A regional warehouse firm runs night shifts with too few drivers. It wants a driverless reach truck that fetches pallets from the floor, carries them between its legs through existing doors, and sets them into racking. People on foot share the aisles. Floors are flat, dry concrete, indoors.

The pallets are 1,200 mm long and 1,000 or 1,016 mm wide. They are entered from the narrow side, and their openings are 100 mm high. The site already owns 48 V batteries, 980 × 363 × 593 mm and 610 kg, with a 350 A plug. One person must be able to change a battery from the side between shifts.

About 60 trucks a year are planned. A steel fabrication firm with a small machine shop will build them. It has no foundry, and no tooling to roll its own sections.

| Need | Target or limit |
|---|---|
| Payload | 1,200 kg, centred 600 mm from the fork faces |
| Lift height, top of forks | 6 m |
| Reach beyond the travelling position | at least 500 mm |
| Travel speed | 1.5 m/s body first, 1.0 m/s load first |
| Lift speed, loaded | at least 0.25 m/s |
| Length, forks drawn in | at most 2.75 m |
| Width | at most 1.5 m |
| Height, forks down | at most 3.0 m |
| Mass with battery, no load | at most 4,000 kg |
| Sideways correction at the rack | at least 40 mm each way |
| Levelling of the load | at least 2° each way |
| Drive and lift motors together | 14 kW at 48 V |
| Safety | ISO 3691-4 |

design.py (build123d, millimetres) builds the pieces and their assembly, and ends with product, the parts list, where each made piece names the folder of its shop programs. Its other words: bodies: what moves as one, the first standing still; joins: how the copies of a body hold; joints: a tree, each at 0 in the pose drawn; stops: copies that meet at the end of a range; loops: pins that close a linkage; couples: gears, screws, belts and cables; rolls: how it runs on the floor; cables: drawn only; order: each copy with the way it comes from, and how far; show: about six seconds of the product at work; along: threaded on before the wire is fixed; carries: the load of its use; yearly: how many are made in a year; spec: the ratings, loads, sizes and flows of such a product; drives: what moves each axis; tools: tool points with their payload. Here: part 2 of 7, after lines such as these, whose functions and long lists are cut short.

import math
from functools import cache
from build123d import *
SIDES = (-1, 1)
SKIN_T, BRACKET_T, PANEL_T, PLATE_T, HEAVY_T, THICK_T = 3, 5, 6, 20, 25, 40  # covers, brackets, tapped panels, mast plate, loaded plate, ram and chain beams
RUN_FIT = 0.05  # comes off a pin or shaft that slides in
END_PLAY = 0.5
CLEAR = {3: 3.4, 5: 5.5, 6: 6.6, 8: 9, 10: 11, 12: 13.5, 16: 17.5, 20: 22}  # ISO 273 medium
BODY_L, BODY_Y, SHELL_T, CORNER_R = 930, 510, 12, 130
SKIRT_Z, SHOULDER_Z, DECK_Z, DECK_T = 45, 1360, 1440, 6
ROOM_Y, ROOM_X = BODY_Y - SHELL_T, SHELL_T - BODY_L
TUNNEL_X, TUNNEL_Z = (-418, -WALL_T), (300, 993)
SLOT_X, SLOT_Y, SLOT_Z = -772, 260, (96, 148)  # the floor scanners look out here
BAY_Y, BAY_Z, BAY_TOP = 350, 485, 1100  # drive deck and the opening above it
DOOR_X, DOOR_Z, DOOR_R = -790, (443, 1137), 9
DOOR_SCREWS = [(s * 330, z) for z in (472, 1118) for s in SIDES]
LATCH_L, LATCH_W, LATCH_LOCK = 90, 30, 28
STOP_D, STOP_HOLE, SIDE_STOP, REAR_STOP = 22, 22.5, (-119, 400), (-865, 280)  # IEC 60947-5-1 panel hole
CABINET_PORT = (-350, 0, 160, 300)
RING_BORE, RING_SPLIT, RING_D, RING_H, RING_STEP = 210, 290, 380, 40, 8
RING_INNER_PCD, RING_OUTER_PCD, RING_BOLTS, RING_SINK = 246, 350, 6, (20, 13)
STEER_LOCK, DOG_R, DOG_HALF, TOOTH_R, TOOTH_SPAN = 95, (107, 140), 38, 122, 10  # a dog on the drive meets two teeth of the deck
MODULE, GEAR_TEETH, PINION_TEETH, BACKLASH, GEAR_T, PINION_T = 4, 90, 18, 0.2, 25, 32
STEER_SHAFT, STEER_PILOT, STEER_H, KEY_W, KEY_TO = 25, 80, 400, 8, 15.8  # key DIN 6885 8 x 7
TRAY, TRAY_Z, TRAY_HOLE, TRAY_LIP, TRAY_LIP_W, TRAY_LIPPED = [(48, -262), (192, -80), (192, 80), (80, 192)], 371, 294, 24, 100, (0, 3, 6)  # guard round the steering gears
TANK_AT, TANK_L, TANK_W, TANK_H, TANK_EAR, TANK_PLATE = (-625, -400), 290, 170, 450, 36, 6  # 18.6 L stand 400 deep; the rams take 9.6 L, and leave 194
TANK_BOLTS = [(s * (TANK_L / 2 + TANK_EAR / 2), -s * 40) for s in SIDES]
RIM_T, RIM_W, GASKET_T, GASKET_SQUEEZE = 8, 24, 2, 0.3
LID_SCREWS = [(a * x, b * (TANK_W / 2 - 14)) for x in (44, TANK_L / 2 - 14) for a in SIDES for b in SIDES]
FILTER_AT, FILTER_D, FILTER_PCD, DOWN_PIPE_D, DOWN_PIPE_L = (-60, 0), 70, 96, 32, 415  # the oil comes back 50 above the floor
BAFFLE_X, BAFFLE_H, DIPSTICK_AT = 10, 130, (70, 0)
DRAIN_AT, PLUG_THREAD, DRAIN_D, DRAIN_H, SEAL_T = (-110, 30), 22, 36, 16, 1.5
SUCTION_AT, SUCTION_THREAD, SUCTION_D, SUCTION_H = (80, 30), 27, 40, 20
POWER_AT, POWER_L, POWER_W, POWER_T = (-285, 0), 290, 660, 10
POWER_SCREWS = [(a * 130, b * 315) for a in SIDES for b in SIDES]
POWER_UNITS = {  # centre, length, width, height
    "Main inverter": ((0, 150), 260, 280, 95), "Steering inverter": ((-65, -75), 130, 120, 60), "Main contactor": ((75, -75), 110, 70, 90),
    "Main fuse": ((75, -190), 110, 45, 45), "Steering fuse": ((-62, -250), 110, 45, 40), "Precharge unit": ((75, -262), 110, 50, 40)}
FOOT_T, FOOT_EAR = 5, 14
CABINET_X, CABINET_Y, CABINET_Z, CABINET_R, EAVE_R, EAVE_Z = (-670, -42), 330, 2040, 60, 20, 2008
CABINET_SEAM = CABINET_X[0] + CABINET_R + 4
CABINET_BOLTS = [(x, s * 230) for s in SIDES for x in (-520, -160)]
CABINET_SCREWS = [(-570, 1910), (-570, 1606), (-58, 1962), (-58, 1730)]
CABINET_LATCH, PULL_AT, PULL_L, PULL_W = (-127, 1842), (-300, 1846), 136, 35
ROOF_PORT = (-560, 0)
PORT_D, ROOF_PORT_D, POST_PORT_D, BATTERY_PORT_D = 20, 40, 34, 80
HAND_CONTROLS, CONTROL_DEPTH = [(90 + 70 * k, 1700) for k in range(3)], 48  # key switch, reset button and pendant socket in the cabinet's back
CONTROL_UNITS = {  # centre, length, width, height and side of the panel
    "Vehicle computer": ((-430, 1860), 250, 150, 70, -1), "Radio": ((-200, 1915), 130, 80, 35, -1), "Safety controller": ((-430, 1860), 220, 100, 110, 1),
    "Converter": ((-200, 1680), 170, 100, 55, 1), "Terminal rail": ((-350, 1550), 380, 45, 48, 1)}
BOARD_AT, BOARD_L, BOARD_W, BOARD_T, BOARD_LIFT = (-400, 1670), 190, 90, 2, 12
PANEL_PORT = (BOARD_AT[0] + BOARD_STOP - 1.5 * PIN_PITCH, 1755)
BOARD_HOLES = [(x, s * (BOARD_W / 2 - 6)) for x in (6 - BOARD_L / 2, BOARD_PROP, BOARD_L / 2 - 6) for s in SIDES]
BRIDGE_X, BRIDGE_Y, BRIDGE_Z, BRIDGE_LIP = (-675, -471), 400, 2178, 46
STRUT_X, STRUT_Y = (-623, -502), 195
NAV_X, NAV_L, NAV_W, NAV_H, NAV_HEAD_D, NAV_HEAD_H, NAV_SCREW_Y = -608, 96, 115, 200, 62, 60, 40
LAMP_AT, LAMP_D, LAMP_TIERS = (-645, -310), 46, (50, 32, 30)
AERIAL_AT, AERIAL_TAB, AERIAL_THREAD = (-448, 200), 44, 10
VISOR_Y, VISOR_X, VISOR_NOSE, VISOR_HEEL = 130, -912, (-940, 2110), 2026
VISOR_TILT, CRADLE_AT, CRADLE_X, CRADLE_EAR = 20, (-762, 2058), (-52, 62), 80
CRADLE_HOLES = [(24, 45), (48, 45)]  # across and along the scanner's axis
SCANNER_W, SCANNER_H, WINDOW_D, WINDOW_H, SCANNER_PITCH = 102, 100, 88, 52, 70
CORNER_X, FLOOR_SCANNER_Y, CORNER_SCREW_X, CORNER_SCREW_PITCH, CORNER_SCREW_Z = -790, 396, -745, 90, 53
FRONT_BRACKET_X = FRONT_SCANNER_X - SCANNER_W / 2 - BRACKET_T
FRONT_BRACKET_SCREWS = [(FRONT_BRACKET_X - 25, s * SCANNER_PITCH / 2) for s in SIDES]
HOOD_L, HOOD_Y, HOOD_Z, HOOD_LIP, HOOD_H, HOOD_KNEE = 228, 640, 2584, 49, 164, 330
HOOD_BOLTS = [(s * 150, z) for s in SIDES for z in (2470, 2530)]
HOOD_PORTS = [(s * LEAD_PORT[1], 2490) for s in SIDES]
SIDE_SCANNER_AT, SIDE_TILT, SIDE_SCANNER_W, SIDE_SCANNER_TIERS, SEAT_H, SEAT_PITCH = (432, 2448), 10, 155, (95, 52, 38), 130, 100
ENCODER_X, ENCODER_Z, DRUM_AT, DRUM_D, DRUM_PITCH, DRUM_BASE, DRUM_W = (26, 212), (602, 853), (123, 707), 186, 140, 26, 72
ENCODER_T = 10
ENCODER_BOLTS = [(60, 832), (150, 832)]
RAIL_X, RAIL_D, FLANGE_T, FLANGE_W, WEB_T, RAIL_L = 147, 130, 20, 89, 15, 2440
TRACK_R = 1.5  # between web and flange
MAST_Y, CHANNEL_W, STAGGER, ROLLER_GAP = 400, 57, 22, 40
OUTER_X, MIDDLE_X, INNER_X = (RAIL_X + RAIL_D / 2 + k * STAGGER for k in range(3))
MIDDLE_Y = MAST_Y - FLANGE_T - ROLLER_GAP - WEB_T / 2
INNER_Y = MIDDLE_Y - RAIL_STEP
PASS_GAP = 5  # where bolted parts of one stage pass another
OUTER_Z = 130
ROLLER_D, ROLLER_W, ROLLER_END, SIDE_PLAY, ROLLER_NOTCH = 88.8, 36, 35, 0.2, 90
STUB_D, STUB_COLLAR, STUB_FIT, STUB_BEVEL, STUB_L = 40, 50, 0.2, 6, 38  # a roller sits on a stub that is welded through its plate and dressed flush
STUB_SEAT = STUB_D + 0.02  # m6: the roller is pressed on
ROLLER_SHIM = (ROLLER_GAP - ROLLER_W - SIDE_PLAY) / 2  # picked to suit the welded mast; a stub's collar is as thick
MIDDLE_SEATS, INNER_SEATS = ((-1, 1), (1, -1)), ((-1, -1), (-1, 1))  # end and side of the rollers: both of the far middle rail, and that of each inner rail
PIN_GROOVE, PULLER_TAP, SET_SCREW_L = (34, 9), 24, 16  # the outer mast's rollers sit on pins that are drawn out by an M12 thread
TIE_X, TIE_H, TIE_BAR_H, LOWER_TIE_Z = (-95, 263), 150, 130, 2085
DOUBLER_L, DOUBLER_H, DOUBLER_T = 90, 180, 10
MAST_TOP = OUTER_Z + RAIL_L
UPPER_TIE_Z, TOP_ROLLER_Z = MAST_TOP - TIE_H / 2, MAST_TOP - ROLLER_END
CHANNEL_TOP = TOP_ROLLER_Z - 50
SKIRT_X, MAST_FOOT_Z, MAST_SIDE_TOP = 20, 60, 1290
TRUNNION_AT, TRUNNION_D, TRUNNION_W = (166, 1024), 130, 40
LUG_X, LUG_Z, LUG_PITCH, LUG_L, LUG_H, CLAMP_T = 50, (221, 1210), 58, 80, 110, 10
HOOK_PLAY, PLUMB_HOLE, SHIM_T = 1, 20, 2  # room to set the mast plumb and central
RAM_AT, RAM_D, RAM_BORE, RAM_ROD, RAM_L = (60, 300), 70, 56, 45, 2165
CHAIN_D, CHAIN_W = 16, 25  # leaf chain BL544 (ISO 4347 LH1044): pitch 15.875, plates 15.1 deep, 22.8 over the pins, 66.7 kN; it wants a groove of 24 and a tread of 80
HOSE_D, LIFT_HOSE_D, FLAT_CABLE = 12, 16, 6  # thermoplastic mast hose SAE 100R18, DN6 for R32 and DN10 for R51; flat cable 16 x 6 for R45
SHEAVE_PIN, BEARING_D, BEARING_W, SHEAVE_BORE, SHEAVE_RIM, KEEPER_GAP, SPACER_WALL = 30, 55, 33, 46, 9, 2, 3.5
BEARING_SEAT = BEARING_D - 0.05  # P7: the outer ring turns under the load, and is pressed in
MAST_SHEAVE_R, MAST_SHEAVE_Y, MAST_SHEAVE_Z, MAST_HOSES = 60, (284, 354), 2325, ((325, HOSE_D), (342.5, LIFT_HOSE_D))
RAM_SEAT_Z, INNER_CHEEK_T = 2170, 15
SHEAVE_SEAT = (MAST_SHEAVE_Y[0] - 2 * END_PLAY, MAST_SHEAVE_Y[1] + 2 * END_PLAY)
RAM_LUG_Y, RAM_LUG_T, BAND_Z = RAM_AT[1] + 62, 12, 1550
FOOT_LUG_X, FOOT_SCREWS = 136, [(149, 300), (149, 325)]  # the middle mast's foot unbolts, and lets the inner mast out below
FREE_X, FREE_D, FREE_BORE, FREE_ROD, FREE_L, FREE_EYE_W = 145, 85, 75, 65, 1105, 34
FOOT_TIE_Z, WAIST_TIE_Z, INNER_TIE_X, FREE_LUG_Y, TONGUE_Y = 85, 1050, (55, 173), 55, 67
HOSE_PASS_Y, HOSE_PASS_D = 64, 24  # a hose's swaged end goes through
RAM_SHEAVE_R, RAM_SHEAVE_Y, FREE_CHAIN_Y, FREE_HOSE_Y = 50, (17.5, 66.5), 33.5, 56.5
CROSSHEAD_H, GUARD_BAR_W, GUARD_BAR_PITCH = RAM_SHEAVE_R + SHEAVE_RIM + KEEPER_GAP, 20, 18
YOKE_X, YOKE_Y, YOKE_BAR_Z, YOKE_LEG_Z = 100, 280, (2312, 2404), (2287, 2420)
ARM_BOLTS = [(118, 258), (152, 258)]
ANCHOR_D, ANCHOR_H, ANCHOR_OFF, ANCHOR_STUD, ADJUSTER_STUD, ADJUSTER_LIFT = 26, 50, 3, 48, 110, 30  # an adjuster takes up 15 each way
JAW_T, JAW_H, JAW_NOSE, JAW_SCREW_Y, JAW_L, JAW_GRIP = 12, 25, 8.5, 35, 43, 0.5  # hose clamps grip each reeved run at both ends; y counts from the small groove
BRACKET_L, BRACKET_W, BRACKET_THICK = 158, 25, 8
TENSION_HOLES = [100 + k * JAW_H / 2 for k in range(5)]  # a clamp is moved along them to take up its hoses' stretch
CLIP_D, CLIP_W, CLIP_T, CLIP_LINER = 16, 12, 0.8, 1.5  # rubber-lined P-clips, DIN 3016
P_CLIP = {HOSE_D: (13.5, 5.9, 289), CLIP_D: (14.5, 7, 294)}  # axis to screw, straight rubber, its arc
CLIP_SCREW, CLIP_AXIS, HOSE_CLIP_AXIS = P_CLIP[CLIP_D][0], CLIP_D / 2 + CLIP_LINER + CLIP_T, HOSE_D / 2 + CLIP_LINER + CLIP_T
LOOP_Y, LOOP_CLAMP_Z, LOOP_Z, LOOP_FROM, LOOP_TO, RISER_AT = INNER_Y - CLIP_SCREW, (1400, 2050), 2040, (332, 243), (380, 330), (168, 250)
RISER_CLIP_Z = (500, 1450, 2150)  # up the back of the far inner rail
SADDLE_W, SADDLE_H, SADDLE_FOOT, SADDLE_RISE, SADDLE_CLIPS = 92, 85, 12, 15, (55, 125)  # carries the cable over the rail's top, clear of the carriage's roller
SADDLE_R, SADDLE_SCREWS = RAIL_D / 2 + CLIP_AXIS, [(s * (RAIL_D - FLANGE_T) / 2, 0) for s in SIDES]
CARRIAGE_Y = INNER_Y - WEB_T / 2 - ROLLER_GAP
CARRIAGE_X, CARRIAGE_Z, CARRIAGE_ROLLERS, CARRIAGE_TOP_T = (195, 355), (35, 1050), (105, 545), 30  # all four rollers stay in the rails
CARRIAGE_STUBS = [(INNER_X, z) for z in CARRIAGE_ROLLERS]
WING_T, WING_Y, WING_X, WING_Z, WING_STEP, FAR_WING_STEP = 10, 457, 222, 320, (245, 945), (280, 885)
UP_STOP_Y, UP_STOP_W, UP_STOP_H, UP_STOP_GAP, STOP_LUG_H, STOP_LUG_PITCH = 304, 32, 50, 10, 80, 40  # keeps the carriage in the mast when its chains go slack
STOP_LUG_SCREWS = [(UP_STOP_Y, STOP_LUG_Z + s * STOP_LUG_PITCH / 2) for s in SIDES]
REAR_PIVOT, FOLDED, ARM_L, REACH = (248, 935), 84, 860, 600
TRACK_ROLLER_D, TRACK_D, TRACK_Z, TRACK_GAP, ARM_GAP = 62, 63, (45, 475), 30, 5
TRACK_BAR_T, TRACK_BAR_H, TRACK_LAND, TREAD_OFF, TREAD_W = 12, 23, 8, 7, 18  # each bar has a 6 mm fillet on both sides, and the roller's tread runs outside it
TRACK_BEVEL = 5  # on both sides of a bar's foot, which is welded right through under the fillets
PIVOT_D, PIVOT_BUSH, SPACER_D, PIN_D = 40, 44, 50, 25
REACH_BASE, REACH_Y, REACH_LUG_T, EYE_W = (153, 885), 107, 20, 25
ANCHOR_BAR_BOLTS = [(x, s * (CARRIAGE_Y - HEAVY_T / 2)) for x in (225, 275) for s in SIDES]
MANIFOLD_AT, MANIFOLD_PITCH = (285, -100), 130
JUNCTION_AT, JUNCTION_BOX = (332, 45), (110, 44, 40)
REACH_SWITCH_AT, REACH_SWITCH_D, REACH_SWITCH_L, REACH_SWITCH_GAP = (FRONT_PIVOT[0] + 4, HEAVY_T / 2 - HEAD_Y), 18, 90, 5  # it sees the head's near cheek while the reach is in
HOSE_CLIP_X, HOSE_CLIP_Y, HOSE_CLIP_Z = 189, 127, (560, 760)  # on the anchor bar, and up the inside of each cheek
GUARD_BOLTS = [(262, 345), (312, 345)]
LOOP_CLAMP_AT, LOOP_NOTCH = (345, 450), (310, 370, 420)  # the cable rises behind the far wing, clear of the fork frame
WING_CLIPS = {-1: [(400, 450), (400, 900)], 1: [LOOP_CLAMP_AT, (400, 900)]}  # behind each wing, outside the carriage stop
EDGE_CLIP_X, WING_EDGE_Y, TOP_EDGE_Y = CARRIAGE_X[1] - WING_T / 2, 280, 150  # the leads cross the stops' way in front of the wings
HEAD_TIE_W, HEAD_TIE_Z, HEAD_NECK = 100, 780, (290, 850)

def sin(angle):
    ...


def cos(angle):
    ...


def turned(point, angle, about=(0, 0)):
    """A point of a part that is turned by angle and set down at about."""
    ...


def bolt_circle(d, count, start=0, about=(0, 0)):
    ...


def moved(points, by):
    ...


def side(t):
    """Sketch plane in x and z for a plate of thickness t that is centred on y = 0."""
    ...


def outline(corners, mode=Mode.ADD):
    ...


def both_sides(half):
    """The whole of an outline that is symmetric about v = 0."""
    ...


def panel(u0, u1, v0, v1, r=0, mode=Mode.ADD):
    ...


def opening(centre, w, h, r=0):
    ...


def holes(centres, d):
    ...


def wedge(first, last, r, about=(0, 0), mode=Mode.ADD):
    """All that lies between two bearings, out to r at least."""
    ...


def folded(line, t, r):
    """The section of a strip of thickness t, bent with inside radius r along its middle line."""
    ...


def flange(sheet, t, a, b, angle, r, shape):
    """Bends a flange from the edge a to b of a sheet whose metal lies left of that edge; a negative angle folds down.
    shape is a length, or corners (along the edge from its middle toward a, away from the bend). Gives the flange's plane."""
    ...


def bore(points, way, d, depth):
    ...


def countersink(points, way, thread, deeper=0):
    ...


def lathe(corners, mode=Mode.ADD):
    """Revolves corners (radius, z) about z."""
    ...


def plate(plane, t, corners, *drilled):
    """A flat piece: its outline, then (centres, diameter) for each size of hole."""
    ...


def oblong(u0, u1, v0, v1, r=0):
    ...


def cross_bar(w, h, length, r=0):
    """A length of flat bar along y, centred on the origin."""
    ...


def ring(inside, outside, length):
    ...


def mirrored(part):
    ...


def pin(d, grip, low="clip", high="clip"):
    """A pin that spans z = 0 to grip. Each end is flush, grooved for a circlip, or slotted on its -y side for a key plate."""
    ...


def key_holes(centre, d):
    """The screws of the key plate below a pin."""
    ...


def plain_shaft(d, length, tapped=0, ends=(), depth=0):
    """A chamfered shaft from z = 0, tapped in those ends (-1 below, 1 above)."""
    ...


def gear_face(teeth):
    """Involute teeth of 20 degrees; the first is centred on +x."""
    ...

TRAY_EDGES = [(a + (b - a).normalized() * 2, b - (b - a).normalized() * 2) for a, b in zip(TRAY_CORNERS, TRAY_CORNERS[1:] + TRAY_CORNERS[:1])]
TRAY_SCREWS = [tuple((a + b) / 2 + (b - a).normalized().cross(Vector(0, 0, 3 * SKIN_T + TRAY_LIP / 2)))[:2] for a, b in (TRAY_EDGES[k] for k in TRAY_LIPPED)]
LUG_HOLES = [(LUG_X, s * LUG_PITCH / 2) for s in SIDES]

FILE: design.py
def make_rear_door():
    x, y = -BODY_L - SKIN_T / 2, BODY_Y + SKIN_T / 2
    with BuildPart() as door:
        with BuildSketch(Plane.XY.offset(DOOR_Z[0])):
            add(folded([(DOOR_X, -y), (x, -y), (x, y), (DOOR_X, y)], SKIN_T, CORNER_R))
        extrude(amount=DOOR_Z[1] - DOOR_Z[0])
        fillet(door.edges().filter_by(Axis.Y).group_by(Axis.X)[-1], DOOR_R)
        with BuildSketch(Plane.YZ.offset(-BODY_L)):
            with Locations((0, BAY_Z + 130)), GridLocations(170, 22, 3, 6):  # air for the motors
                SlotOverall(130, 8)
            with Locations(*DOOR_SCREWS):
                Circle(CLEAR[8] / 2)
        extrude(amount=-SKIN_T, mode=Mode.SUBTRACT)
    return door.part


CORNER_HOLES = [(s * SCANNER_PITCH / 2, k * CORNER_SCREW_Z) for k in SIDES for s in SIDES]


def make_corner_bracket():
    y, high = ROOM_Y - FLOOR_SCANNER_Y - BRACKET_T / 2, CORNER_SCREW_Z + 14
    x = CORNER_X + BRACKET_T / 2
    with BuildPart() as bracket:
        with BuildSketch(Plane.XY.offset(-high)):
            add(folded([(CORNER_SCREW_X + 20, y), (x, y), (x, -SCANNER_W / 2)], BRACKET_T, 1.2 * BRACKET_T))
        extrude(amount=2 * high)
        bore([(CORNER_SCREW_X, y - BRACKET_T, s * CORNER_SCREW_PITCH / 2) for s in SIDES], (0, 1, 0), CLEAR[10], 2 * BRACKET_T)
        bore([(x - BRACKET_T, u, v) for u, v in CORNER_HOLES], (1, 0, 0), CLEAR[5], 2 * BRACKET_T)
    return bracket.part


FRONT_SCANNER_HOLES = [(s * SCANNER_PITCH / 2, sum(SLOT_Z) / 2 + CORNER_SCREW_Z) for s in SIDES]


def make_front_bracket():  # hangs the forward scanner under the battery tunnel
    t, top = BRACKET_T, TUNNEL_Z[0] - PLATE_T
    x = FRONT_BRACKET_X + t / 2
    with BuildPart() as bracket:
        with BuildSketch(side(SCANNER_W)):
            add(folded([(FRONT_BRACKET_SCREWS[0][0] - 15, top - t / 2), (x, top - t / 2), (x, SLOT_Z[1] + 10)], t, 1.2 * t))
        extrude(amount=SCANNER_W)
        bore([(*p, top) for p in FRONT_BRACKET_SCREWS], (0, 0, -1), CLEAR[8], t)
        bore([(FRONT_BRACKET_X, *p) for p in FRONT_SCANNER_HOLES], (1, 0, 0), CLEAR[5], t)
    return bracket.part


# Steering gears, their guard and the tank

GEAR_SCREWS, DRIVE_BOLTS = bolt_circle(RING_INNER_PCD, 2), bolt_circle(RING_INNER_PCD, RING_BOLTS, 30)
DOG_BOLTS, GEARBOX_BOLTS = DRIVE_BOLTS[2:4], DRIVE_BOLTS[:2] + DRIVE_BOLTS[4:]


def make_ring_gear():  # two screws keep it on the slewing ring while the drive is out
    with BuildPart() as gear:
        with BuildSketch():
            add(gear_face(GEAR_TEETH))
            holes([(0, 0)], RING_BORE)
            holes(DRIVE_BOLTS, CLEAR[12])
            holes(GEAR_SCREWS, CLEAR[8])
        extrude(amount=GEAR_T)
        countersink([(*p, 0) for p in GEAR_SCREWS], (0, 0, 1), 8)
    return gear.part


def make_steering_dog():
    with BuildPart() as dog:
        with BuildSketch():
            Circle(DOG_R[1])
            Circle(DOG_R[0], mode=Mode.SUBTRACT)
            wedge(180 - DOG_HALF, 180 + DOG_HALF, DOG_R[1], mode=Mode.INTERSECT)
            holes(DOG_BOLTS, CLEAR[12])
        extrude(amount=PLATE_T)
    return dog.part


def make_steering_pinion():
    with BuildPart() as pinion:
        with BuildSketch():
            add(gear_face(PINION_TEETH))
            holes([(0, 0)], STEER_SHAFT)
            panel(0, KEY_TO, -KEY_W / 2, KEY_W / 2, mode=Mode.SUBTRACT)
        extrude(amount=PINION_T)
    return pinion.part


def make_gear_guard():
    t = r = SKIN_T
    high = BAY_Z - HEAVY_T - TRAY_Z
    with BuildPart() as tray:
        with BuildSketch():
            outline([(end.X, end.Y) for edge in TRAY_EDGES for end in edge])
            holes([(0, 0)], TRAY_HOLE)
        extrude(amount=t)
        for k, (a, b) in enumerate(TRAY_EDGES):
            length = high - t - r - (t + r if k in TRAY_LIPPED else 1)
            upstand = flange(Plane.XY, t, a, b, 90, r, length)
            if k in TRAY_LIPPED:
                flange(upstand, t, (TRAY_LIP_W / 2, length), (-TRAY_LIP_W / 2, length), -90, r, TRAY_LIP)
        bore([(*p, high) for p in TRAY_SCREWS], (0, 0, -1), CLEAR[8], t)
    return tray.part


def make_tank_wall():
    x, y = (TANK_L - SKIN_T) / 2, (TANK_W - SKIN_T) / 2
    with BuildPart() as wall:
        with BuildSketch():
            add(folded([(SKIN_T / 2 - x, y), (x, y), (x, -TANK_W / 2)], SKIN_T, SKIN_T))
        extrude(amount=TANK_H)
    return wall.part


def make_tank_base():
    return plate(Plane.XY, TANK_PLATE, oblong(-TANK_L / 2 - TANK_EAR - 3, TANK_L / 2 + TANK_EAR + 3, -TANK_W / 2 - 5, TANK_W / 2 + 5, 8), (TANK_BOLTS, CLEAR[10]),
                 ([SUCTION_AT], SUCTION_THREAD + 1), ([DRAIN_AT], PLUG_THREAD + 1))


def make_suction_boss():  # ISO 9974 port, M27 x 2
    return ring(SUCTION_THREAD, SUCTION_D, SUCTION_H)


def make_drain_boss():  # ISO 9974 port, M22 x 1.5
    return ring(PLUG_THREAD, DRAIN_D, DRAIN_H)


def make_tank_baffle():  # parts the returning oil from the suction port; its lower corners are open, so that both sides drain
    y, corner = TANK_W / 2 - SKIN_T - 1, 15
    return plate(Plane.YZ, SKIN_T, [(corner - y, 0), (y - corner, 0), (y, corner), (y, BAFFLE_H), (-y, BAFFLE_H), (-y, corner)])


LID_OUTLINE = oblong(-TANK_L / 2 - 5, TANK_L / 2 + 5, -TANK_W / 2 - 5, TANK_W / 2 + 5, 8)


def tank_frame(t, screw_hole):
    with BuildPart() as frame:
        with BuildSketch():
            outline(LID_OUTLINE)
            opening((0, 0), TANK_L - 2 * RIM_W, TANK_W - 2 * RIM_W, 10)
            holes(LID_SCREWS, screw_hole)
        extrude(amount=t)
    return frame.part


def make_tank_rim():
    return tank_frame(RIM_T, 6)


def make_tank_gasket():
    return tank_frame(GASKET_T, CLEAR[6])


def make_tank_lid():  # comes off for cleaning
    return plate(Plane.XY, TANK_PLATE, LID_OUTLINE, (LID_SCREWS, CLEAR[6]),
                 ([FILTER_AT], FILTER_D + 1), (bolt_circle(FILTER_PCD, 2, 0, FILTER_AT), 6), ([DIPSTICK_AT], PLUG_THREAD))


def feet(centre, length, width):
    """The two screws of an electrical unit, at opposite corners of its foot."""
    return [(centre[0] + s * (length - FOOT_EAR) / 2, centre[1] + s * (width / 2 - 12)) for s in SIDES]


def make_power_panel():  # heat sink of the inverters
    return plate(Plane.XY, POWER_T, oblong(-POWER_L / 2, POWER_L / 2, -POWER_W / 2, POWER_W / 2, 8),
                 (POWER_SCREWS, CLEAR[8]), ([p for unit in POWER_UNITS.values() for p in feet(*unit[:3])], 5))


# Cabinet, sensor bridge and hoods

CABINET_FLOOR_Z, CABINET_ROOF_Z, CABINET_ROOM_X = DECK_Z + BRACKET_T, CABINET_Z - SKIN_T, CABINET_X[1] - SKIN_T


def make_cabinet_floor():
    with BuildPart() as floor:
        with BuildSketch():
            outline(both_sides([(CABINET_X[1], CABINET_Y - SKIN_T), (CABINET_SEAM, CABINET_Y - SKIN_T), (CABINET_SEAM, CABINET_Y), (CABINET_X[0], CABINET_Y, CABINET_R)]))
            opening(CABINET_PORT[:2], *CABINET_PORT[2:], 20)
            holes(CABINET_BOLTS, CLEAR[6])
        extrude(amount=BRACKET_T)
    return floor.part


def make_cabinet_back():
    x, y = CABINET_X[0] + SKIN_T / 2, CABINET_Y - SKIN_T / 2
    with BuildPart() as back:
        with BuildSketch():
            add(folded([(CABINET_SEAM, -y), (x, -y), (x, y), (CABINET_SEAM, y)], SKIN_T, CABINET_R - SKIN_T))
        extrude(amount=CABINET_ROOF_Z - CABINET_FLOOR_Z)
        bore([(CABINET_X[0], y, z - CABINET_FLOOR_Z) for y, z in HAND_CONTROLS], (1, 0, 0), STOP_HOLE, SKIN_T)
    return back.part


def make_cabinet_front():
    y = CABINET_Y - SKIN_T
    return plate(Plane.YZ, SKIN_T, [(-y, CABINET_FLOOR_Z), (y, CABINET_FLOOR_Z), (y, CABINET_ROOF_Z, EAVE_R - SKIN_T), (-y, CABINET_ROOF_Z, EAVE_R - SKIN_T)])


def make_cabinet_frame():
    x0, x1, top = CABINET_SEAM, CABINET_ROOM_X, CABINET_Z - EAVE_R
    lock = (CABINET_LATCH[0] - LATCH_LOCK, CABINET_LATCH[1])
    with BuildPart() as frame:
        with BuildSketch(side(PANEL_T)):
            panel(x0, x1, CABINET_FLOOR_Z, top)
            panel(x0 + 50, x1 - 28, CABINET_FLOOR_Z + 30, top - 40, 10, Mode.SUBTRACT)
            panel(lock[0] - 20, x1, lock[1] - 20, lock[1] + 20, 8)
            holes([*CABINET_SCREWS, lock], 6)
        extrude(amount=PANEL_T)
    return frame.part


def make_cabinet_roof():
    x0, x1, y = CABINET_SEAM + 1, CABINET_X[1], CABINET_Y - EAVE_R
    with BuildPart() as roof:
        with BuildSketch():
            outline(both_sides([(x1, y), (x0, y), (x0, y - SKIN_T), (x0 - SKIN_T, y - SKIN_T), (x0 - SKIN_T, CABINET_Y), (CABINET_X[0], CABINET_Y, CABINET_R)]))
            holes([ROOF_PORT], ROOF_PORT_D)
        extrude(amount=SKIN_T)
        for a, b in (((x1, y), (x0, y)), ((x0, -y), (x1, -y))):
            flange(Plane.XY, SKIN_T, a, b, -90, EAVE_R - SKIN_T, CABINET_Z - EAVE_R - EAVE_Z)
    return roof.part


def make_cabinet_door():
    with BuildPart() as door:
        with BuildSketch(side(SKIN_T)):
            panel(CABINET_SEAM + 1, CABINET_X[1], DECK_Z + 3, EAVE_Z - 1, 2)
            opening(CABINET_LATCH, LATCH_L - 6, LATCH_W - 6, 2)
            opening(PULL_AT, PULL_L - 8, PULL_W - 8, 2)
            holes(CABINET_SCREWS, CLEAR[6])
        extrude(amount=SKIN_T)
    return door.part


def control_screws(unit):
    centre, length, width, _, way = unit
    return [(centre[0] - way * u, centre[1] + v) for u, v in feet((0, 0), length, width)]


def make_control_panel():
    return plate(side(PANEL_T), PANEL_T, oblong(CABINET_X[0] + SKIN_T, CABINET_ROOM_X, CABINET_FLOOR_Z + 55, CABINET_ROOF_Z - 70),
                 ([p for unit in CONTROL_UNITS.values() for p in control_screws(unit)], 5), (moved(BOARD_HOLES, BOARD_AT), 3), ([PANEL_PORT], PORT_D))


def make_driver_board():  # two stop relays, and drivers for horn, precharge, contactor, brake, and lift and lower valves
    return plate(Plane.XY, BOARD_T, oblong(-BOARD_L / 2, BOARD_L / 2, -BOARD_W / 2, BOARD_W / 2), (BOARD_HOLES, 3.2))


NAV_SCREWS = [(NAV_X + 18, s * NAV_SCREW_Y) for s in SIDES]
BRIDGE_PORT = (NAV_X + NAV_L / 2 + 22, 0)


def make_bridge_strut():
    y, z = CABINET_Y + BRACKET_T / 2, BRIDGE_Z - 1.5 * BRACKET_T
    half = [(y, EAVE_Z), (y, CABINET_Z + 2 * BRACKET_T), (STRUT_Y, z)]
    with BuildPart() as strut:
        with BuildSketch(Plane.YZ.offset(STRUT_X[0])):
            add(folded(half + [(-u, v) for u, v in reversed(half)], BRACKET_T, 2 * BRACKET_T))
        extrude(amount=STRUT_X[1] - STRUT_X[0])
        bore([(*p, BRIDGE_Z) for p in NAV_SCREWS], (0, 0, -1), CLEAR[6], 3 * BRACKET_T)
        bore([(*BRIDGE_PORT, BRIDGE_Z)], (0, 0, -1), PORT_D, 3 * BRACKET_T)
    return strut.part


def make_sensor_bridge():
    t, r = BRACKET_T, 1.2 * BRACKET_T
    x0, x1, y = BRIDGE_X[0] + t + r, BRIDGE_X[1] - t - r, BRIDGE_Y - t - r
    edges = [((x0 + 1, -y), (x1 - 1, -y)), ((x1, 1 - y), (x1, y - 1)), ((x1 - 1, y), (x0 + 1, y)), ((x0, y - 1), (x0, 1 - y))]
    with BuildPart() as bridge:
        with BuildSketch():
            outline([end for edge in edges for end in edge])
            holes(NAV_SCREWS, CLEAR[6])
            holes([BRIDGE_PORT], PORT_D)
            holes([LAMP_AT], STOP_HOLE)
        extrude(amount=t)
        for a, b in edges:
            half, lip = math.dist(a, b) / 2, BRIDGE_LIP - t - r
            flange(Plane.XY, t, a, b, -90, r, [(half + r, r), (half + r, lip), (-half - r, lip), (-half - r, r)])
    return bridge.part


def make_aerial_tab():
    return plate(Plane.XY, BRACKET_T, [(BRIDGE_X[1] - AERIAL_AT[0], -AERIAL_TAB / 2), (AERIAL_TAB / 2, -AERIAL_TAB / 2, 12), (AERIAL_TAB / 2, AERIAL_TAB / 2, 12),
                                       (BRIDGE_X[1] - AERIAL_AT[0], AERIAL_TAB / 2)], ([(0, 0)], CLEAR[AERIAL_THREAD]))


CRADLE = Plane((CRADLE_AT[0], 0, CRADLE_AT[1]), x_dir=(sin(VISOR_TILT), 0, cos(VISOR_TILT)), z_dir=(-cos(VISOR_TILT), 0, sin(VISOR_TILT)))


def make_rear_visor():
    t = r = SKIN_T
    x0, x1, y = VISOR_X + t + r, BRIDGE_X[0], VISOR_Y - t - r
    top, middle = BRIDGE_Z - t - r, (x0 + x1) / 2
    cheek = [(x1 - middle, top - VISOR_HEEL), (VISOR_NOSE[0] - middle, top - VISOR_NOSE[1], 3)]
    sheet = Plane.XY.offset(BRIDGE_Z - t)
    with BuildPart() as visor:
        with BuildSketch(sheet):
            outline(both_sides([(x1, y), (x0, y), (x0 - 1, y - 1)]))
        extrude(amount=t)
        flange(sheet, t, (x1, y), (x0, y), -90, r, cheek)
        flange(sheet, t, (x0, -y), (x1, -y), -90, r, [(-c[0], *c[1:]) for c in reversed(cheek)])
        flange(sheet, t, (x0 - 1, y - 1), (x0 - 1, 1 - y), VISOR_TILT - 87, r, 58)
        bore([CRADLE.from_local_coords((u, VISOR_Y, v)) for u, v in CRADLE_HOLES], -CRADLE.y_dir, CLEAR[5], 2 * VISOR_Y)
    return visor.part


def make_scanner_cradle():
    t = BRACKET_T
    y = VISOR_Y - SKIN_T - t / 2
    with BuildPart() as cradle:
        with BuildSketch(Plane.YZ.offset(CRADLE_X[0])):
            add(folded([(-y, CRADLE_EAR), (-y, -t / 2), (y, -t / 2), (y, CRADLE_EAR)], t, 1.2 * t))
        extrude(amount=CRADLE_X[1] - CRADLE_X[0])
        bore([(u, VISOR_Y, v) for u, v in CRADLE_HOLES], (0, -1, 0), 5, 2 * VISOR_Y)
        bore([(0, s * SCANNER_PITCH / 2, 0) for s in SIDES], (0, 0, -1), CLEAR[5], t)
        bore([(0, 0, 0)], (0, 0, -1), PORT_D, t)
    return cradle.part


HOOD_X = TIE_X[0] - HOOD_L / 2


def make_scanner_hood():
    t = r = SKIN_T
    x, y = HOOD_L / 2 - t - r, HOOD_Y - t - r
    lip, deep = HOOD_LIP - t - r, HOOD_H - t - r
    sheet = Plane.XY.offset(HOOD_Z - t)
    with BuildPart() as hood:
        with BuildSketch(sheet):
            outline(both_sides([(x, y - 1), (x - 1, y), (1 - x, y), (-x, y - 1)]))
        extrude(amount=t)
        for s in SIDES:
            apron = [(HOOD_KNEE, deep), (-HOOD_KNEE, deep)] if s > 0 else []
            flange(sheet, t, (s * x, s * (1 - y)), (s * x, s * (y - 1)), -90, r, [(HOOD_Y, r + 1), (HOOD_Y, lip), *apron, (-HOOD_Y, lip), (-HOOD_Y, r + 1)])
            flange(sheet, t, (s * (x - 1), s * y), (s * (1 - x), s * y), -90, r, [(x + r - 0.4, r), (x + r - 0.4, lip), (0.4 - x - r, lip), (0.4 - x - r, r)])
        bore([(HOOD_L / 2, u, v) for u, v in HOOD_BOLTS], (-1, 0, 0), CLEAR[10], t)
        bore([(HOOD_L / 2, u, v) for u, v in HOOD_PORTS], (-1, 0, 0), PORT_D, t)
    return hood.part


def side_scanner(s):
    """On the seat's face, with z along the scanner's axis and y up."""
    return Plane((HOOD_X, s * SIDE_SCANNER_AT[0], SIDE_SCANNER_AT[1]), x_dir=(-s, 0, 0), z_dir=(0, s * cos(SIDE_TILT), sin(SIDE_TILT)))


SEAT_HOLES, SEAT_PORT = [(s * SEAT_PITCH / 2, 45) for s in SIDES], (0, 60)


def make_scanner_seat():
    x, top = HOOD_L / 2 - SKIN_T, SEAT_H - 8
    corners = [(x, top), (x, top - 34), (SEAT_PITCH / 2 + 14, 28, 10)]
    return plate(Plane.XY.offset(-BRACKET_T), BRACKET_T, corners + [(-c[0], *c[1:]) for c in reversed(corners)], (SEAT_HOLES, CLEAR[6]), ([SEAT_PORT], 30))


DRUM_SCREWS = [(a * DRUM_PITCH / 2, b * DRUM_PITCH / 2) for a in SIDES for b in SIDES]


def make_encoder_plate():
    return plate(side(ENCODER_T), ENCODER_T, oblong(*ENCODER_X, *ENCODER_Z, 4), (ENCODER_BOLTS, CLEAR[8]), (moved(DRUM_SCREWS, DRUM_AT), 6))


# Outer mast

def make_outer_rail():
    d, w, t = RAIL_D / 2, CHANNEL_W, FLANGE_T
    return plate(Plane.XY, CHANNEL_TOP - OUTER_Z, [(-d, 0), (d, 0), (d, w), (d - t, w), (d - t, t, TRACK_R), (t - d, t, TRACK_R), (t - d, w), (-d, w)])


def make_rail_cap():
    return plate(side(FLANGE_T), FLANGE_T, oblong(RAIL_X - MIDDLE_X, RAIL_X + RAIL_D - MIDDLE_X, CHANNEL_TOP - TOP_ROLLER_Z, ROLLER_END), ([(0, 0)], STUB_D))


def make_mast_side():
    return plate(side(PLATE_T), PLATE_T, [(SKIRT_X, MAST_FOOT_Z), (RAIL_X, MAST_FOOT_Z), (RAIL_X, MAST_SIDE_TOP + 60), (RAIL_X - 50, MAST_SIDE_TOP), (SKIRT_X, MAST_SIDE_TOP)],
                 ([p for z in LUG_Z for p in moved(LUG_HOLES, (0, z))], PLUMB_HOLE))


def make_mast_foot():
    y = MAST_Y - PLATE_T
    return plate(Plane.XY, THICK_T, both_sides([(RAIL_X, y), (LUG_L + 5, y), (LUG_L + 5, y - HEAVY_T - 5, 5), (SKIRT_X, y - HEAVY_T - 5)]),
                 ([(RAM_AT[0], s * RAM_AT[1]) for s in SIDES], CLEAR[16]))


def make_trunnion():
    with BuildPart() as trunnion:
        Cylinder(TRUNNION_D / 2, TRUNNION_W, align=(Align.CENTER, Align.CENTER, Align.MIN))
    return trunnion.part


def make_lower_tie_leg():
    return plate(side(PLATE_T), PLATE_T, oblong(*TIE_X, -TIE_H / 2, TIE_H / 2))


def make_tie_doubler():
    return plate(side(DOUBLER_T), DOUBLER_T, oblong(TIE_X[0], TIE_X[0] + DOUBLER_L, -DOUBLER_H / 2, DOUBLER_H / 2))


def make_upper_tie_leg():
    with BuildPart() as leg:
        with BuildSketch(side(PLATE_T)):
            panel(*TIE_X, -TIE_H / 2, TIE_H / 2)
            holes([(MIDDLE_X, TOP_ROLLER_Z - UPPER_TIE_Z)], STUB_D)
        extrude(amount=PLATE_T)
        bore([(MIDDLE_X, 0, TIE_H / 2)], (0, 0, -1), 8, ROLLER_END)  # for the pin's set screw
    return leg.part

def make_roller_pin():  # z = 0 is the rail cap's inner face; a set screw stands in its groove
    back, (root, wide) = FLANGE_T + PLATE_T, PIN_GROOVE
    with BuildPart() as roller_pin:
        with Locations((0, 0, -back)):
            add(plain_shaft(STUB_D - RUN_FIT, back + STUB_L, 12, [-1], PULLER_TAP))
        with Locations((0, 0, (PLATE_T - wide) / 2 - back)):
            add(ring(root, STUB_D, wide), mode=Mode.SUBTRACT)
    return roller_pin.part


def make_lower_tie_bar():
    return cross_bar(PLATE_T, TIE_BAR_H, 2 * MAST_Y)


def make_upper_tie_bar():
    return plate(Plane.YZ, PLATE_T, oblong(-MAST_Y, MAST_Y, MAST_TOP - TIE_BAR_H, MAST_TOP), (HOOD_BOLTS, CLEAR[10]), (HOOD_PORTS, PORT_D + 10))


def make_ram_steady():  # steadies the ram, anchors the chain and leads the hoses
    (x, y), first, last = RAM_AT, MAST_HOSES[0][0] - HOSE_D / 2 - 3, MAST_HOSES[1][0] + LIFT_HOSE_D / 2 + 3
    with BuildPart() as steady:
        with BuildSketch(Plane.XY.offset(-PLATE_T / 2)):
            outline([(TIE_X[0] + PLATE_T, y - 32), (x - 34, y - 32), (x - 34, y + 30), (x, y + RAM_D / 2 + 8), (x + 36, y + RAM_D / 2 + 8), (x + 36, MAST_Y), (TIE_X[0] + PLATE_T, MAST_Y)])
            with Locations((x, y)):
                Circle(RAM_D / 2 + 0.5, mode=Mode.SUBTRACT)
            holes([(x - MAST_SHEAVE_R, y)], CLEAR[16])
            holes([(x, RAM_LUG_Y)], 10)
            opening((x - MAST_SHEAVE_R - 4, (first + last) / 2), LIFT_HOSE_D + 14, last - first, 10)  # passes the lift hose's swaged end
        extrude(amount=PLATE_T)
    return steady.part


def make_ram_shim():  # picked so that both rams end their strokes together
    return ring(CLEAR[12], RAM_ROD, SHIM_T)


def make_clamp_bracket():
    return plate(Plane.YZ.offset(-BRACKET_THICK / 2), BRACKET_THICK, oblong(-BRACKET_W / 2, BRACKET_W / 2, 0, BRACKET_L), ([(0, z) for z in TENSION_HOLES], 6))


JAW_SCREWS = [(JAW_SCREW_Y, s * JAW_H / 4) for s in SIDES]


def make_clamp_jaw():  # two make a clamp, which is JAW_GRIP tighter than its hoses
    with BuildPart() as jaw:
        with BuildSketch(Plane.XY.offset(-JAW_H / 2)):
            outline([(0, -JAW_NOSE), (JAW_T, -JAW_NOSE, 4), (JAW_T, JAW_L, 2), (0, JAW_L)])
            for y, d in MAST_HOSES:
                holes([(0, y - MAST_HOSES[0][0])], d - JAW_GRIP)
        extrude(amount=JAW_H)
        bore([(0, *p) for p in JAW_SCREWS], (1, 0, 0), CLEAR[6], JAW_T)
    return jaw.part


# Middle and inner masts. At full height a stage's rollers are 355 apart. With the rated load reached out each takes 31 kN and presses 870 MPa; the truck then only inches.
# With the reach in, a stop on the spring brake gives 34 kN and 910 MPa.

def mast_rail(*seats):
    """An I-rail, centred on the origin. At each seat (end, side) a roller stands through a notch: in the rear flange at the foot, in the front flange at the head."""
    track, half = RAIL_D / 2 - FLANGE_T, RAIL_L / 2
    with BuildPart() as rail:
        with BuildSketch():
            Rectangle(RAIL_D, FLANGE_W)
            for s in SIDES:
                panel(-track, track, *sorted((s * WEB_T / 2, s * FLANGE_W)), TRACK_R, Mode.SUBTRACT)
        extrude(amount=half, both=True)
        for end, s in seats:
            with BuildSketch(Plane.YZ):
                panel(*sorted((s * WEB_T / 2, s * FLANGE_W)), *sorted((end * (half - ROLLER_NOTCH), end * RAIL_L)), TRACK_R)
            extrude(amount=end * RAIL_D, mode=Mode.SUBTRACT)
            bore([(end * STAGGER, -WEB_T / 2, end * (half - ROLLER_END))], (0, 1, 0), STUB_D, WEB_T)
    return rail.part


def make_middle_rail():
    return mast_rail(*MIDDLE_SEATS)


def make_near_inner_rail():
    return mast_rail(INNER_SEATS[0])


def make_inner_rail():  # carries the mast cable's clips and saddle
    with BuildPart() as rail:
        add(mast_rail(INNER_SEATS[1]))
        bore([(-RAIL_D / 2, RISER_AT[1] + CLIP_SCREW - INNER_Y, z - RAIL_L / 2) for z in RISER_CLIP_Z], (1, 0, 0), 5, 14)
        bore([(RAIL_D / 2, 0, z - RAIL_L / 2) for z in LOOP_CLAMP_Z], (-1, 0, 0), 5, 14)
        bore([(*p, RAIL_L / 2) for p in SADDLE_SCREWS], (0, 0, -1), 6, 20)
    return rail.part


def roller_stub(t):
    """z = 0 is the face of the plate, t thick, that its spigot goes through; the bevel takes the weld."""
    r, spigot = STUB_SEAT / 2, (STUB_D - STUB_FIT) / 2
    with BuildPart() as stub:
        lathe([(0, -t), (spigot - STUB_BEVEL, -t), (spigot, STUB_BEVEL - t), (spigot, 0), (STUB_COLLAR / 2, 0), (STUB_COLLAR / 2, ROLLER_SHIM), (r, ROLLER_SHIM),
               (r, STUB_L - 1), (r - 1, STUB_L), (0, STUB_L)])
    return stub.part


def make_rail_stub():
    return roller_stub(WEB_T)


def make_carriage_stub():
    return roller_stub(HEAVY_T)


def make_cable_saddle():
    x, w = RAIL_D / 2, SADDLE_W / 2
    half = [(x, 0), (x, SADDLE_FOOT), (w, SADDLE_FOOT, 2), (w, SADDLE_H, 20)]
    with BuildPart() as saddle:
        with BuildSketch(side(WEB_T)):
            outline(half + [(-c[0], *c[1:]) for c in reversed(half)])
            holes([turned((SADDLE_R - CLIP_SCREW, 0), angle, (0, SADDLE_RISE)) for angle in SADDLE_CLIPS], 5)
        extrude(amount=WEB_T)
        bore([(*p, 0) for p in SADDLE_SCREWS], (0, 0, 1), CLEAR[6], SADDLE_FOOT)
    return saddle.part


def make_carriage_stop():
    return plate(Plane.XY, UP_STOP_H, oblong(0, PLATE_T, -UP_STOP_W / 2, UP_STOP_W / 2))


MIDDLE_BACK, INNER_BACK, INNER_FRONT = MIDDLE_X - RAIL_D / 2, INNER_X - RAIL_D / 2, INNER_X + RAIL_D / 2
CROWN_Z, TIE_EDGE = RAIL_L - PLATE_T, CARRIAGE_Y + 7


def make_middle_foot():
    return plate(Plane.XY, HEAVY_T, oblong(YOKE_X, MIDDLE_BACK - 8, -MIDDLE_Y - 5, MIDDLE_Y + 5, 4), (both_sides(FOOT_SCREWS), CLEAR[12]))


def make_foot_lug():
    return plate(Plane.XY.offset(-PLATE_T / 2), PLATE_T, oblong(FOOT_LUG_X, MIDDLE_BACK, MIDDLE_Y - FLANGE_W / 2, MIDDLE_Y + 5), (FOOT_SCREWS, 12))


def make_middle_crown():
    edge, outer = YOKE_Y + 3, MIDDLE_Y + FLANGE_W / 2
    return plate(Plane.XY, PLATE_T, both_sides([(INNER_TIE_X[0] - 5, edge - 17, 10), (YOKE_X - 2, edge - 17), (YOKE_X - 2, edge), (MIDDLE_BACK, edge), (MIDDLE_BACK, outer), (65, outer), (-15, 210)]),
                 ([(RAM_AT[0], s * RAM_AT[1]) for s in SIDES], 20))


def make_outer_sheave_cheek():
    x, z, step = RAM_AT[0], MAST_SHEAVE_Z, CHANNEL_TOP - OUTER_Z + 5
    return plate(side(PLATE_T), PLATE_T, [(x - 35, RAM_SEAT_Z), (x + 35, RAM_SEAT_Z), (x + 35, z - 45, 10), (RAIL_X - 4, z - 18), (RAIL_X - 4, step), (MIDDLE_BACK, step), (MIDDLE_BACK, CROWN_Z),
                                          (80, CROWN_Z), (80, z + 55, 10), (x - 35, z + 25, 20)], ([(x, z)], SHEAVE_PIN), (key_holes((x, z), SHEAVE_PIN), 6))


def make_inner_sheave_cheek():
    x, z = RAM_AT[0], MAST_SHEAVE_Z
    return plate(side(INNER_CHEEK_T), INNER_CHEEK_T, [(x - 35, RAM_SEAT_Z), (x + 35, RAM_SEAT_Z), (x + 35, CROWN_Z), (x - 22, CROWN_Z), (x - 35, z + 25)], ([(x, z)], SHEAVE_PIN))


def make_ram_seat():
    return plate(Plane.XY.offset(-HEAVY_T / 2), HEAVY_T, oblong(-35, 35, SHEAVE_SEAT[0] - RAM_AT[1], SHEAVE_SEAT[1] - RAM_AT[1]), ([(0, 0)], CLEAR[12]))


def sheave_grooves(r, span, chain, hoses):
    """Middle, width and root radius of each groove: one for the chain, then those for hoses."""
    return [(chain - span[0], CHAIN_W, r - CHAIN_D / 2), *((y - span[0], d + 1, r - d / 2) for y, d in hoses)]


def sheave(r, span, chain, hoses):
    """Its bearing is pressed in under the chain, up to a shoulder."""
    rim, width, grooves, seat = r + SHEAVE_RIM, span[1] - span[0], sheave_grooves(r, span, chain, hoses), BEARING_SEAT / 2
    with BuildPart() as wheel:
        lathe([(seat + 1, 0), (rim, 0),
               *(p for z, w, floor in grooves for p in ((rim, z - w / 2), (floor, z - w / 2), (floor, z + w / 2), (rim, z + w / 2))),
               (rim, width), (SHEAVE_BORE / 2, width), (SHEAVE_BORE / 2, BEARING_W), (seat, BEARING_W), (seat, 1)])
    return wheel.part


def make_mast_sheave():
    return sheave(MAST_SHEAVE_R, MAST_SHEAVE_Y, RAM_AT[1], MAST_HOSES)


def make_ram_sheave():
    return sheave(RAM_SHEAVE_R, RAM_SHEAVE_Y, FREE_CHAIN_Y, [(FREE_HOSE_Y, HOSE_D)])


def make_sheave_spacer():
    return ring(SHEAVE_PIN + 1, SHEAVE_PIN + 1 + 2 * SPACER_WALL, MAST_SHEAVE_Y[1] - MAST_SHEAVE_Y[0] - BEARING_W)


def make_sheave_keeper():  # keeps chain and hoses in their grooves
    high = CROWN_Z - MAST_SHEAVE_Z - MAST_SHEAVE_R - SHEAVE_RIM - KEEPER_GAP / 2
    return plate(side(SHEAVE_SEAT[1] - SHEAVE_SEAT[0]), SHEAVE_SEAT[1] - SHEAVE_SEAT[0], oblong(-PLATE_T / 2, PLATE_T / 2, -high, 0))


GUARD_BAR_SCREWS = [(0, s * GUARD_BAR_PITCH / 2) for s in SIDES]


def make_crosshead_keeper():
    return plate(Plane.XY, PANEL_T, oblong(-GUARD_BAR_W / 2, GUARD_BAR_W / 2, -RAM_SHEAVE_Y[1], RAM_SHEAVE_Y[1], 3), (GUARD_BAR_SCREWS, CLEAR[6]))


RAM_PIN_Y = RAM_SHEAVE_Y[0] + BEARING_W + END_PLAY
MAST_PIN_Y = (SHEAVE_SEAT[0] - INNER_CHEEK_T, SHEAVE_SEAT[1] + PLATE_T)


def make_mast_sheave_pin():
    return pin(SHEAVE_PIN, MAST_PIN_Y[1] - MAST_PIN_Y[0], "flush", "key")


def make_ram_sheave_pin():
    return pin(SHEAVE_PIN, 2 * RAM_PIN_Y)


def inner_tie(front, *drilled):
    """Bridges the inner rails behind the carriage's way; front is the far half of its front edge."""
    return plate(Plane.XY, THICK_T, both_sides([*front, (INNER_BACK, TIE_EDGE), (INNER_BACK, YOKE_Y), (YOKE_X + 2, YOKE_Y), (YOKE_X + 2, YOKE_Y - 20),
                                                 (INNER_TIE_X[0], YOKE_Y - 40)]), *drilled)


def make_foot_tie():
    return inner_tie([(INNER_TIE_X[1], TIE_EDGE, 8)], ([(FREE_X, 0)], CLEAR[16]), ([(x, s * y) for x, y in ARM_BOLTS for s in SIDES], CLEAR[12]))


def make_waist_tie():
    r, x, tip = FREE_D / 2 + 2, FREE_X - RAM_SHEAVE_R, INNER_TIE_X[1]
    return inner_tie([(FREE_X - r, r, r - 1), (tip, r), (tip, TONGUE_Y, 5), (YOKE_X + 18, TONGUE_Y, 8), (YOKE_X + 18, TIE_EDGE, 8)], (both_sides([(FREE_X, FREE_LUG_Y)]), 10),
                     (both_sides([(x - ANCHOR_OFF, FREE_CHAIN_Y)]), CLEAR[16]), (both_sides([(x, HOSE_PASS_Y)]), HOSE_PASS_D), ([RISER_AT], CLIP_D + 2))


def make_chain_arm():  # anchors a chain, and carries a hose clamp; its back is set flush with the foot tie, and its tip passes the mast side's 6 mm fillet
    x, y, back, end = RAM_AT[0] + MAST_SHEAVE_R, RAM_AT[1], YOKE_X + 2, MAST_Y - PLATE_T - PASS_GAP
    return plate(Plane.XY.offset(-HEAVY_T / 2), HEAVY_T, [(back, y - 60, 5), (MIDDLE_BACK - 3, y - 60, 5), (MIDDLE_BACK - 3, y, 10), (RAIL_X - 4, y + 18, 5),
                                                          (RAIL_X - 4, end, 8), (back, end, 5)],
                 (ARM_BOLTS, 12), ([(x, y)], CLEAR[16]))


def make_yoke_leg():
    return plate(side(PLATE_T), PLATE_T, [(YOKE_X, YOKE_LEG_Z[0]), (INNER_BACK, YOKE_LEG_Z[0]), (INNER_BACK, YOKE_LEG_Z[1]), (YOKE_X + 50, YOKE_LEG_Z[1]), (YOKE_X, YOKE_BAR_Z[1])])


def make_yoke_bar():
    return cross_bar(PLATE_T, YOKE_BAR_Z[1] - YOKE_BAR_Z[0], 2 * (YOKE_Y - PLATE_T))


# Carriage

def carriage_cheek(*drilled):
    (x0, x1), (z0, z1), (bx, bz) = CARRIAGE_X, CARRIAGE_Z, REACH_BASE
    with BuildPart() as cheek:
        with BuildSketch(side(HEAVY_T)):
            outline([(x0, z0), (x1 - 50, z0), (x1 - 50, WING_Z - 80), (x1, WING_Z), (x1, z1), (x0 + 15, z1), (x0 + 15, bz + 100), (x0 - 15, bz + 75),
                     (bx - 34, bz, 30), (bx - 15, bz - 40, 10), (x0, bz - 70)])
            holes([REAR_PIVOT], PIVOT_D)
            holes([REACH_BASE], PIN_D)
            holes(CARRIAGE_STUBS, STUB_D)
            holes([(HOSE_CLIP_X + P_CLIP[HOSE_D][0], z) for z in HOSE_CLIP_Z], 5)
            for centres, d in drilled:
                holes(centres, d)
        extrude(amount=HEAVY_T)
        bore([(x, 0, z0) for x, y in ANCHOR_BAR_BOLTS if y > 0], (0, 0, 1), 12, 30)
    return cheek.part


def make_carriage_cheek():
    return carriage_cheek((key_holes(REAR_PIVOT, PIVOT_D), 6))


def make_near_carriage_cheek():
    return mirrored(carriage_cheek())


def wing(step, clips, *drilled):
    """Wraps round the mast: a side plate, and a front flange back to the cheek."""
    r = 1.5 * WING_T
    x, top = CARRIAGE_X[1] - WING_T - r, CARRIAGE_Z[1]
    sheet = Plane.XZ.offset(-WING_Y)
    with BuildPart() as side_plate:
        with BuildSketch(sheet):
            outline([(WING_X, WING_Z), (x, WING_Z), (x, top), (step[0], top), step, (WING_X, step[1])])
            for centres, d in drilled:
                holes(centres, d)
        extrude(amount=WING_T)
        flange(sheet, WING_T, (x, WING_Z), (x, top), 90, r, WING_Y - WING_T - r - CARRIAGE_Y)
        bore([(CARRIAGE_X[1], *p) for p in STOP_LUG_SCREWS], (-1, 0, 0), CLEAR[10], WING_T)
        bore([(CARRIAGE_X[1], y + CLIP_SCREW, z) for y, z in clips], (-1, 0, 0), 5, WING_T)
        bore([(EDGE_CLIP_X, WING_EDGE_Y, top)], (0, 0, -1), 5, 14)
    return side_plate.part


def make_far_wing():  # the rear shaft goes in past its step
    with BuildPart() as far_wing:
        add(wing(FAR_WING_STEP, WING_CLIPS[1]))
        with BuildSketch(Plane.YZ.offset(CARRIAGE_X[1])):
            panel(*LOOP_NOTCH[:2], WING_Z - 20, LOOP_NOTCH[2], 15)
        extrude(amount=-WING_T, mode=Mode.SUBTRACT)
    return far_wing.part


def make_near_wing():
    return mirrored(wing(WING_STEP, WING_CLIPS[-1], (GUARD_BOLTS, 8)))


def make_stop_lug():  # bolted behind a wing once the carriage is in the mast
    return plate(Plane.YZ.offset(-PLATE_T), PLATE_T, oblong(-UP_STOP_W / 2, UP_STOP_W / 2, -STOP_LUG_H / 2, STOP_LUG_H / 2), ([(0, s * STOP_LUG_PITCH / 2) for s in SIDES], 10))


JUNCTION_SCREWS = [turned(p, 90, JUNCTION_AT) for p in feet((0, 0), *JUNCTION_BOX[:2])]


def make_carriage_top():
    x0, y = CARRIAGE_X[0] + 15, CARRIAGE_Y - HEAVY_T
    return plate(Plane.XY, CARRIAGE_TOP_T, oblong(x0, CARRIAGE_X[1], -y, y), ([(MANIFOLD_AT[0], MANIFOLD_AT[1] + s * MANIFOLD_PITCH / 2) for s in SIDES], 8),
                 (JUNCTION_SCREWS + both_sides([(EDGE_CLIP_X, TOP_EDGE_Y)]), 5), ([REACH_SWITCH_AT], REACH_SWITCH_D + 1))


def make_cylinder_hanger():  # hands the cylinder's push on to the rear shaft
    (bx, bz), top, front = REACH_BASE, CARRIAGE_Z[1] - CARRIAGE_TOP_T, HEAD_NECK[0] - 3
    return plate(side(REACH_LUG_T), REACH_LUG_T, [(CARRIAGE_X[0] + 15, top), (CARRIAGE_X[0] + 15, bz + 100), (CARRIAGE_X[0] - 15, bz + 75), (bx - 34, bz, 30), (bx - 14, bz - 27, 8),
                                                   (bx + 14, bz - 27, 12), (bx + 45, bz + 8, 10), (front, bz + 8, 20), (front, top)], ([REACH_BASE], PIN_D), ([REAR_PIVOT], PIVOT_D))


def make_track_bar():  # its bevelled foot looks toward +y
    with BuildPart() as track_bar:
        with BuildSketch() as section:
            Rectangle(TRACK_BAR_T, TRACK_BAR_H)
            chamfer(section.vertices().group_by(Axis.Y)[-1], TRACK_BEVEL)
        extrude(amount=TRACK_Z[1] - TRACK_Z[0])
    return track_bar.part


def make_anchor_bar():  # its back is hollowed to pass the free-lift ram
    x, r = FREE_X + RAM_SHEAVE_R, FREE_D / 2 + PASS_GAP
    return plate(Plane.XY, HEAVY_T, both_sides([(CARRIAGE_X[1] - 55, CARRIAGE_Y), (CARRIAGE_X[0], CARRIAGE_Y), (CARRIAGE_X[0], 90), (x - 18, 70, 5), (x - 18, 37, 4), (FREE_X + r, 16, 40)]),
                 (ANCHOR_BAR_BOLTS, CLEAR[12]), ([(x + ANCHOR_OFF, s * FREE_CHAIN_Y) for s in SIDES], CLEAR[16]), (both_sides([(HOSE_CLIP_X + P_CLIP[HOSE_D][0], HOSE_CLIP_Y)]), 5))
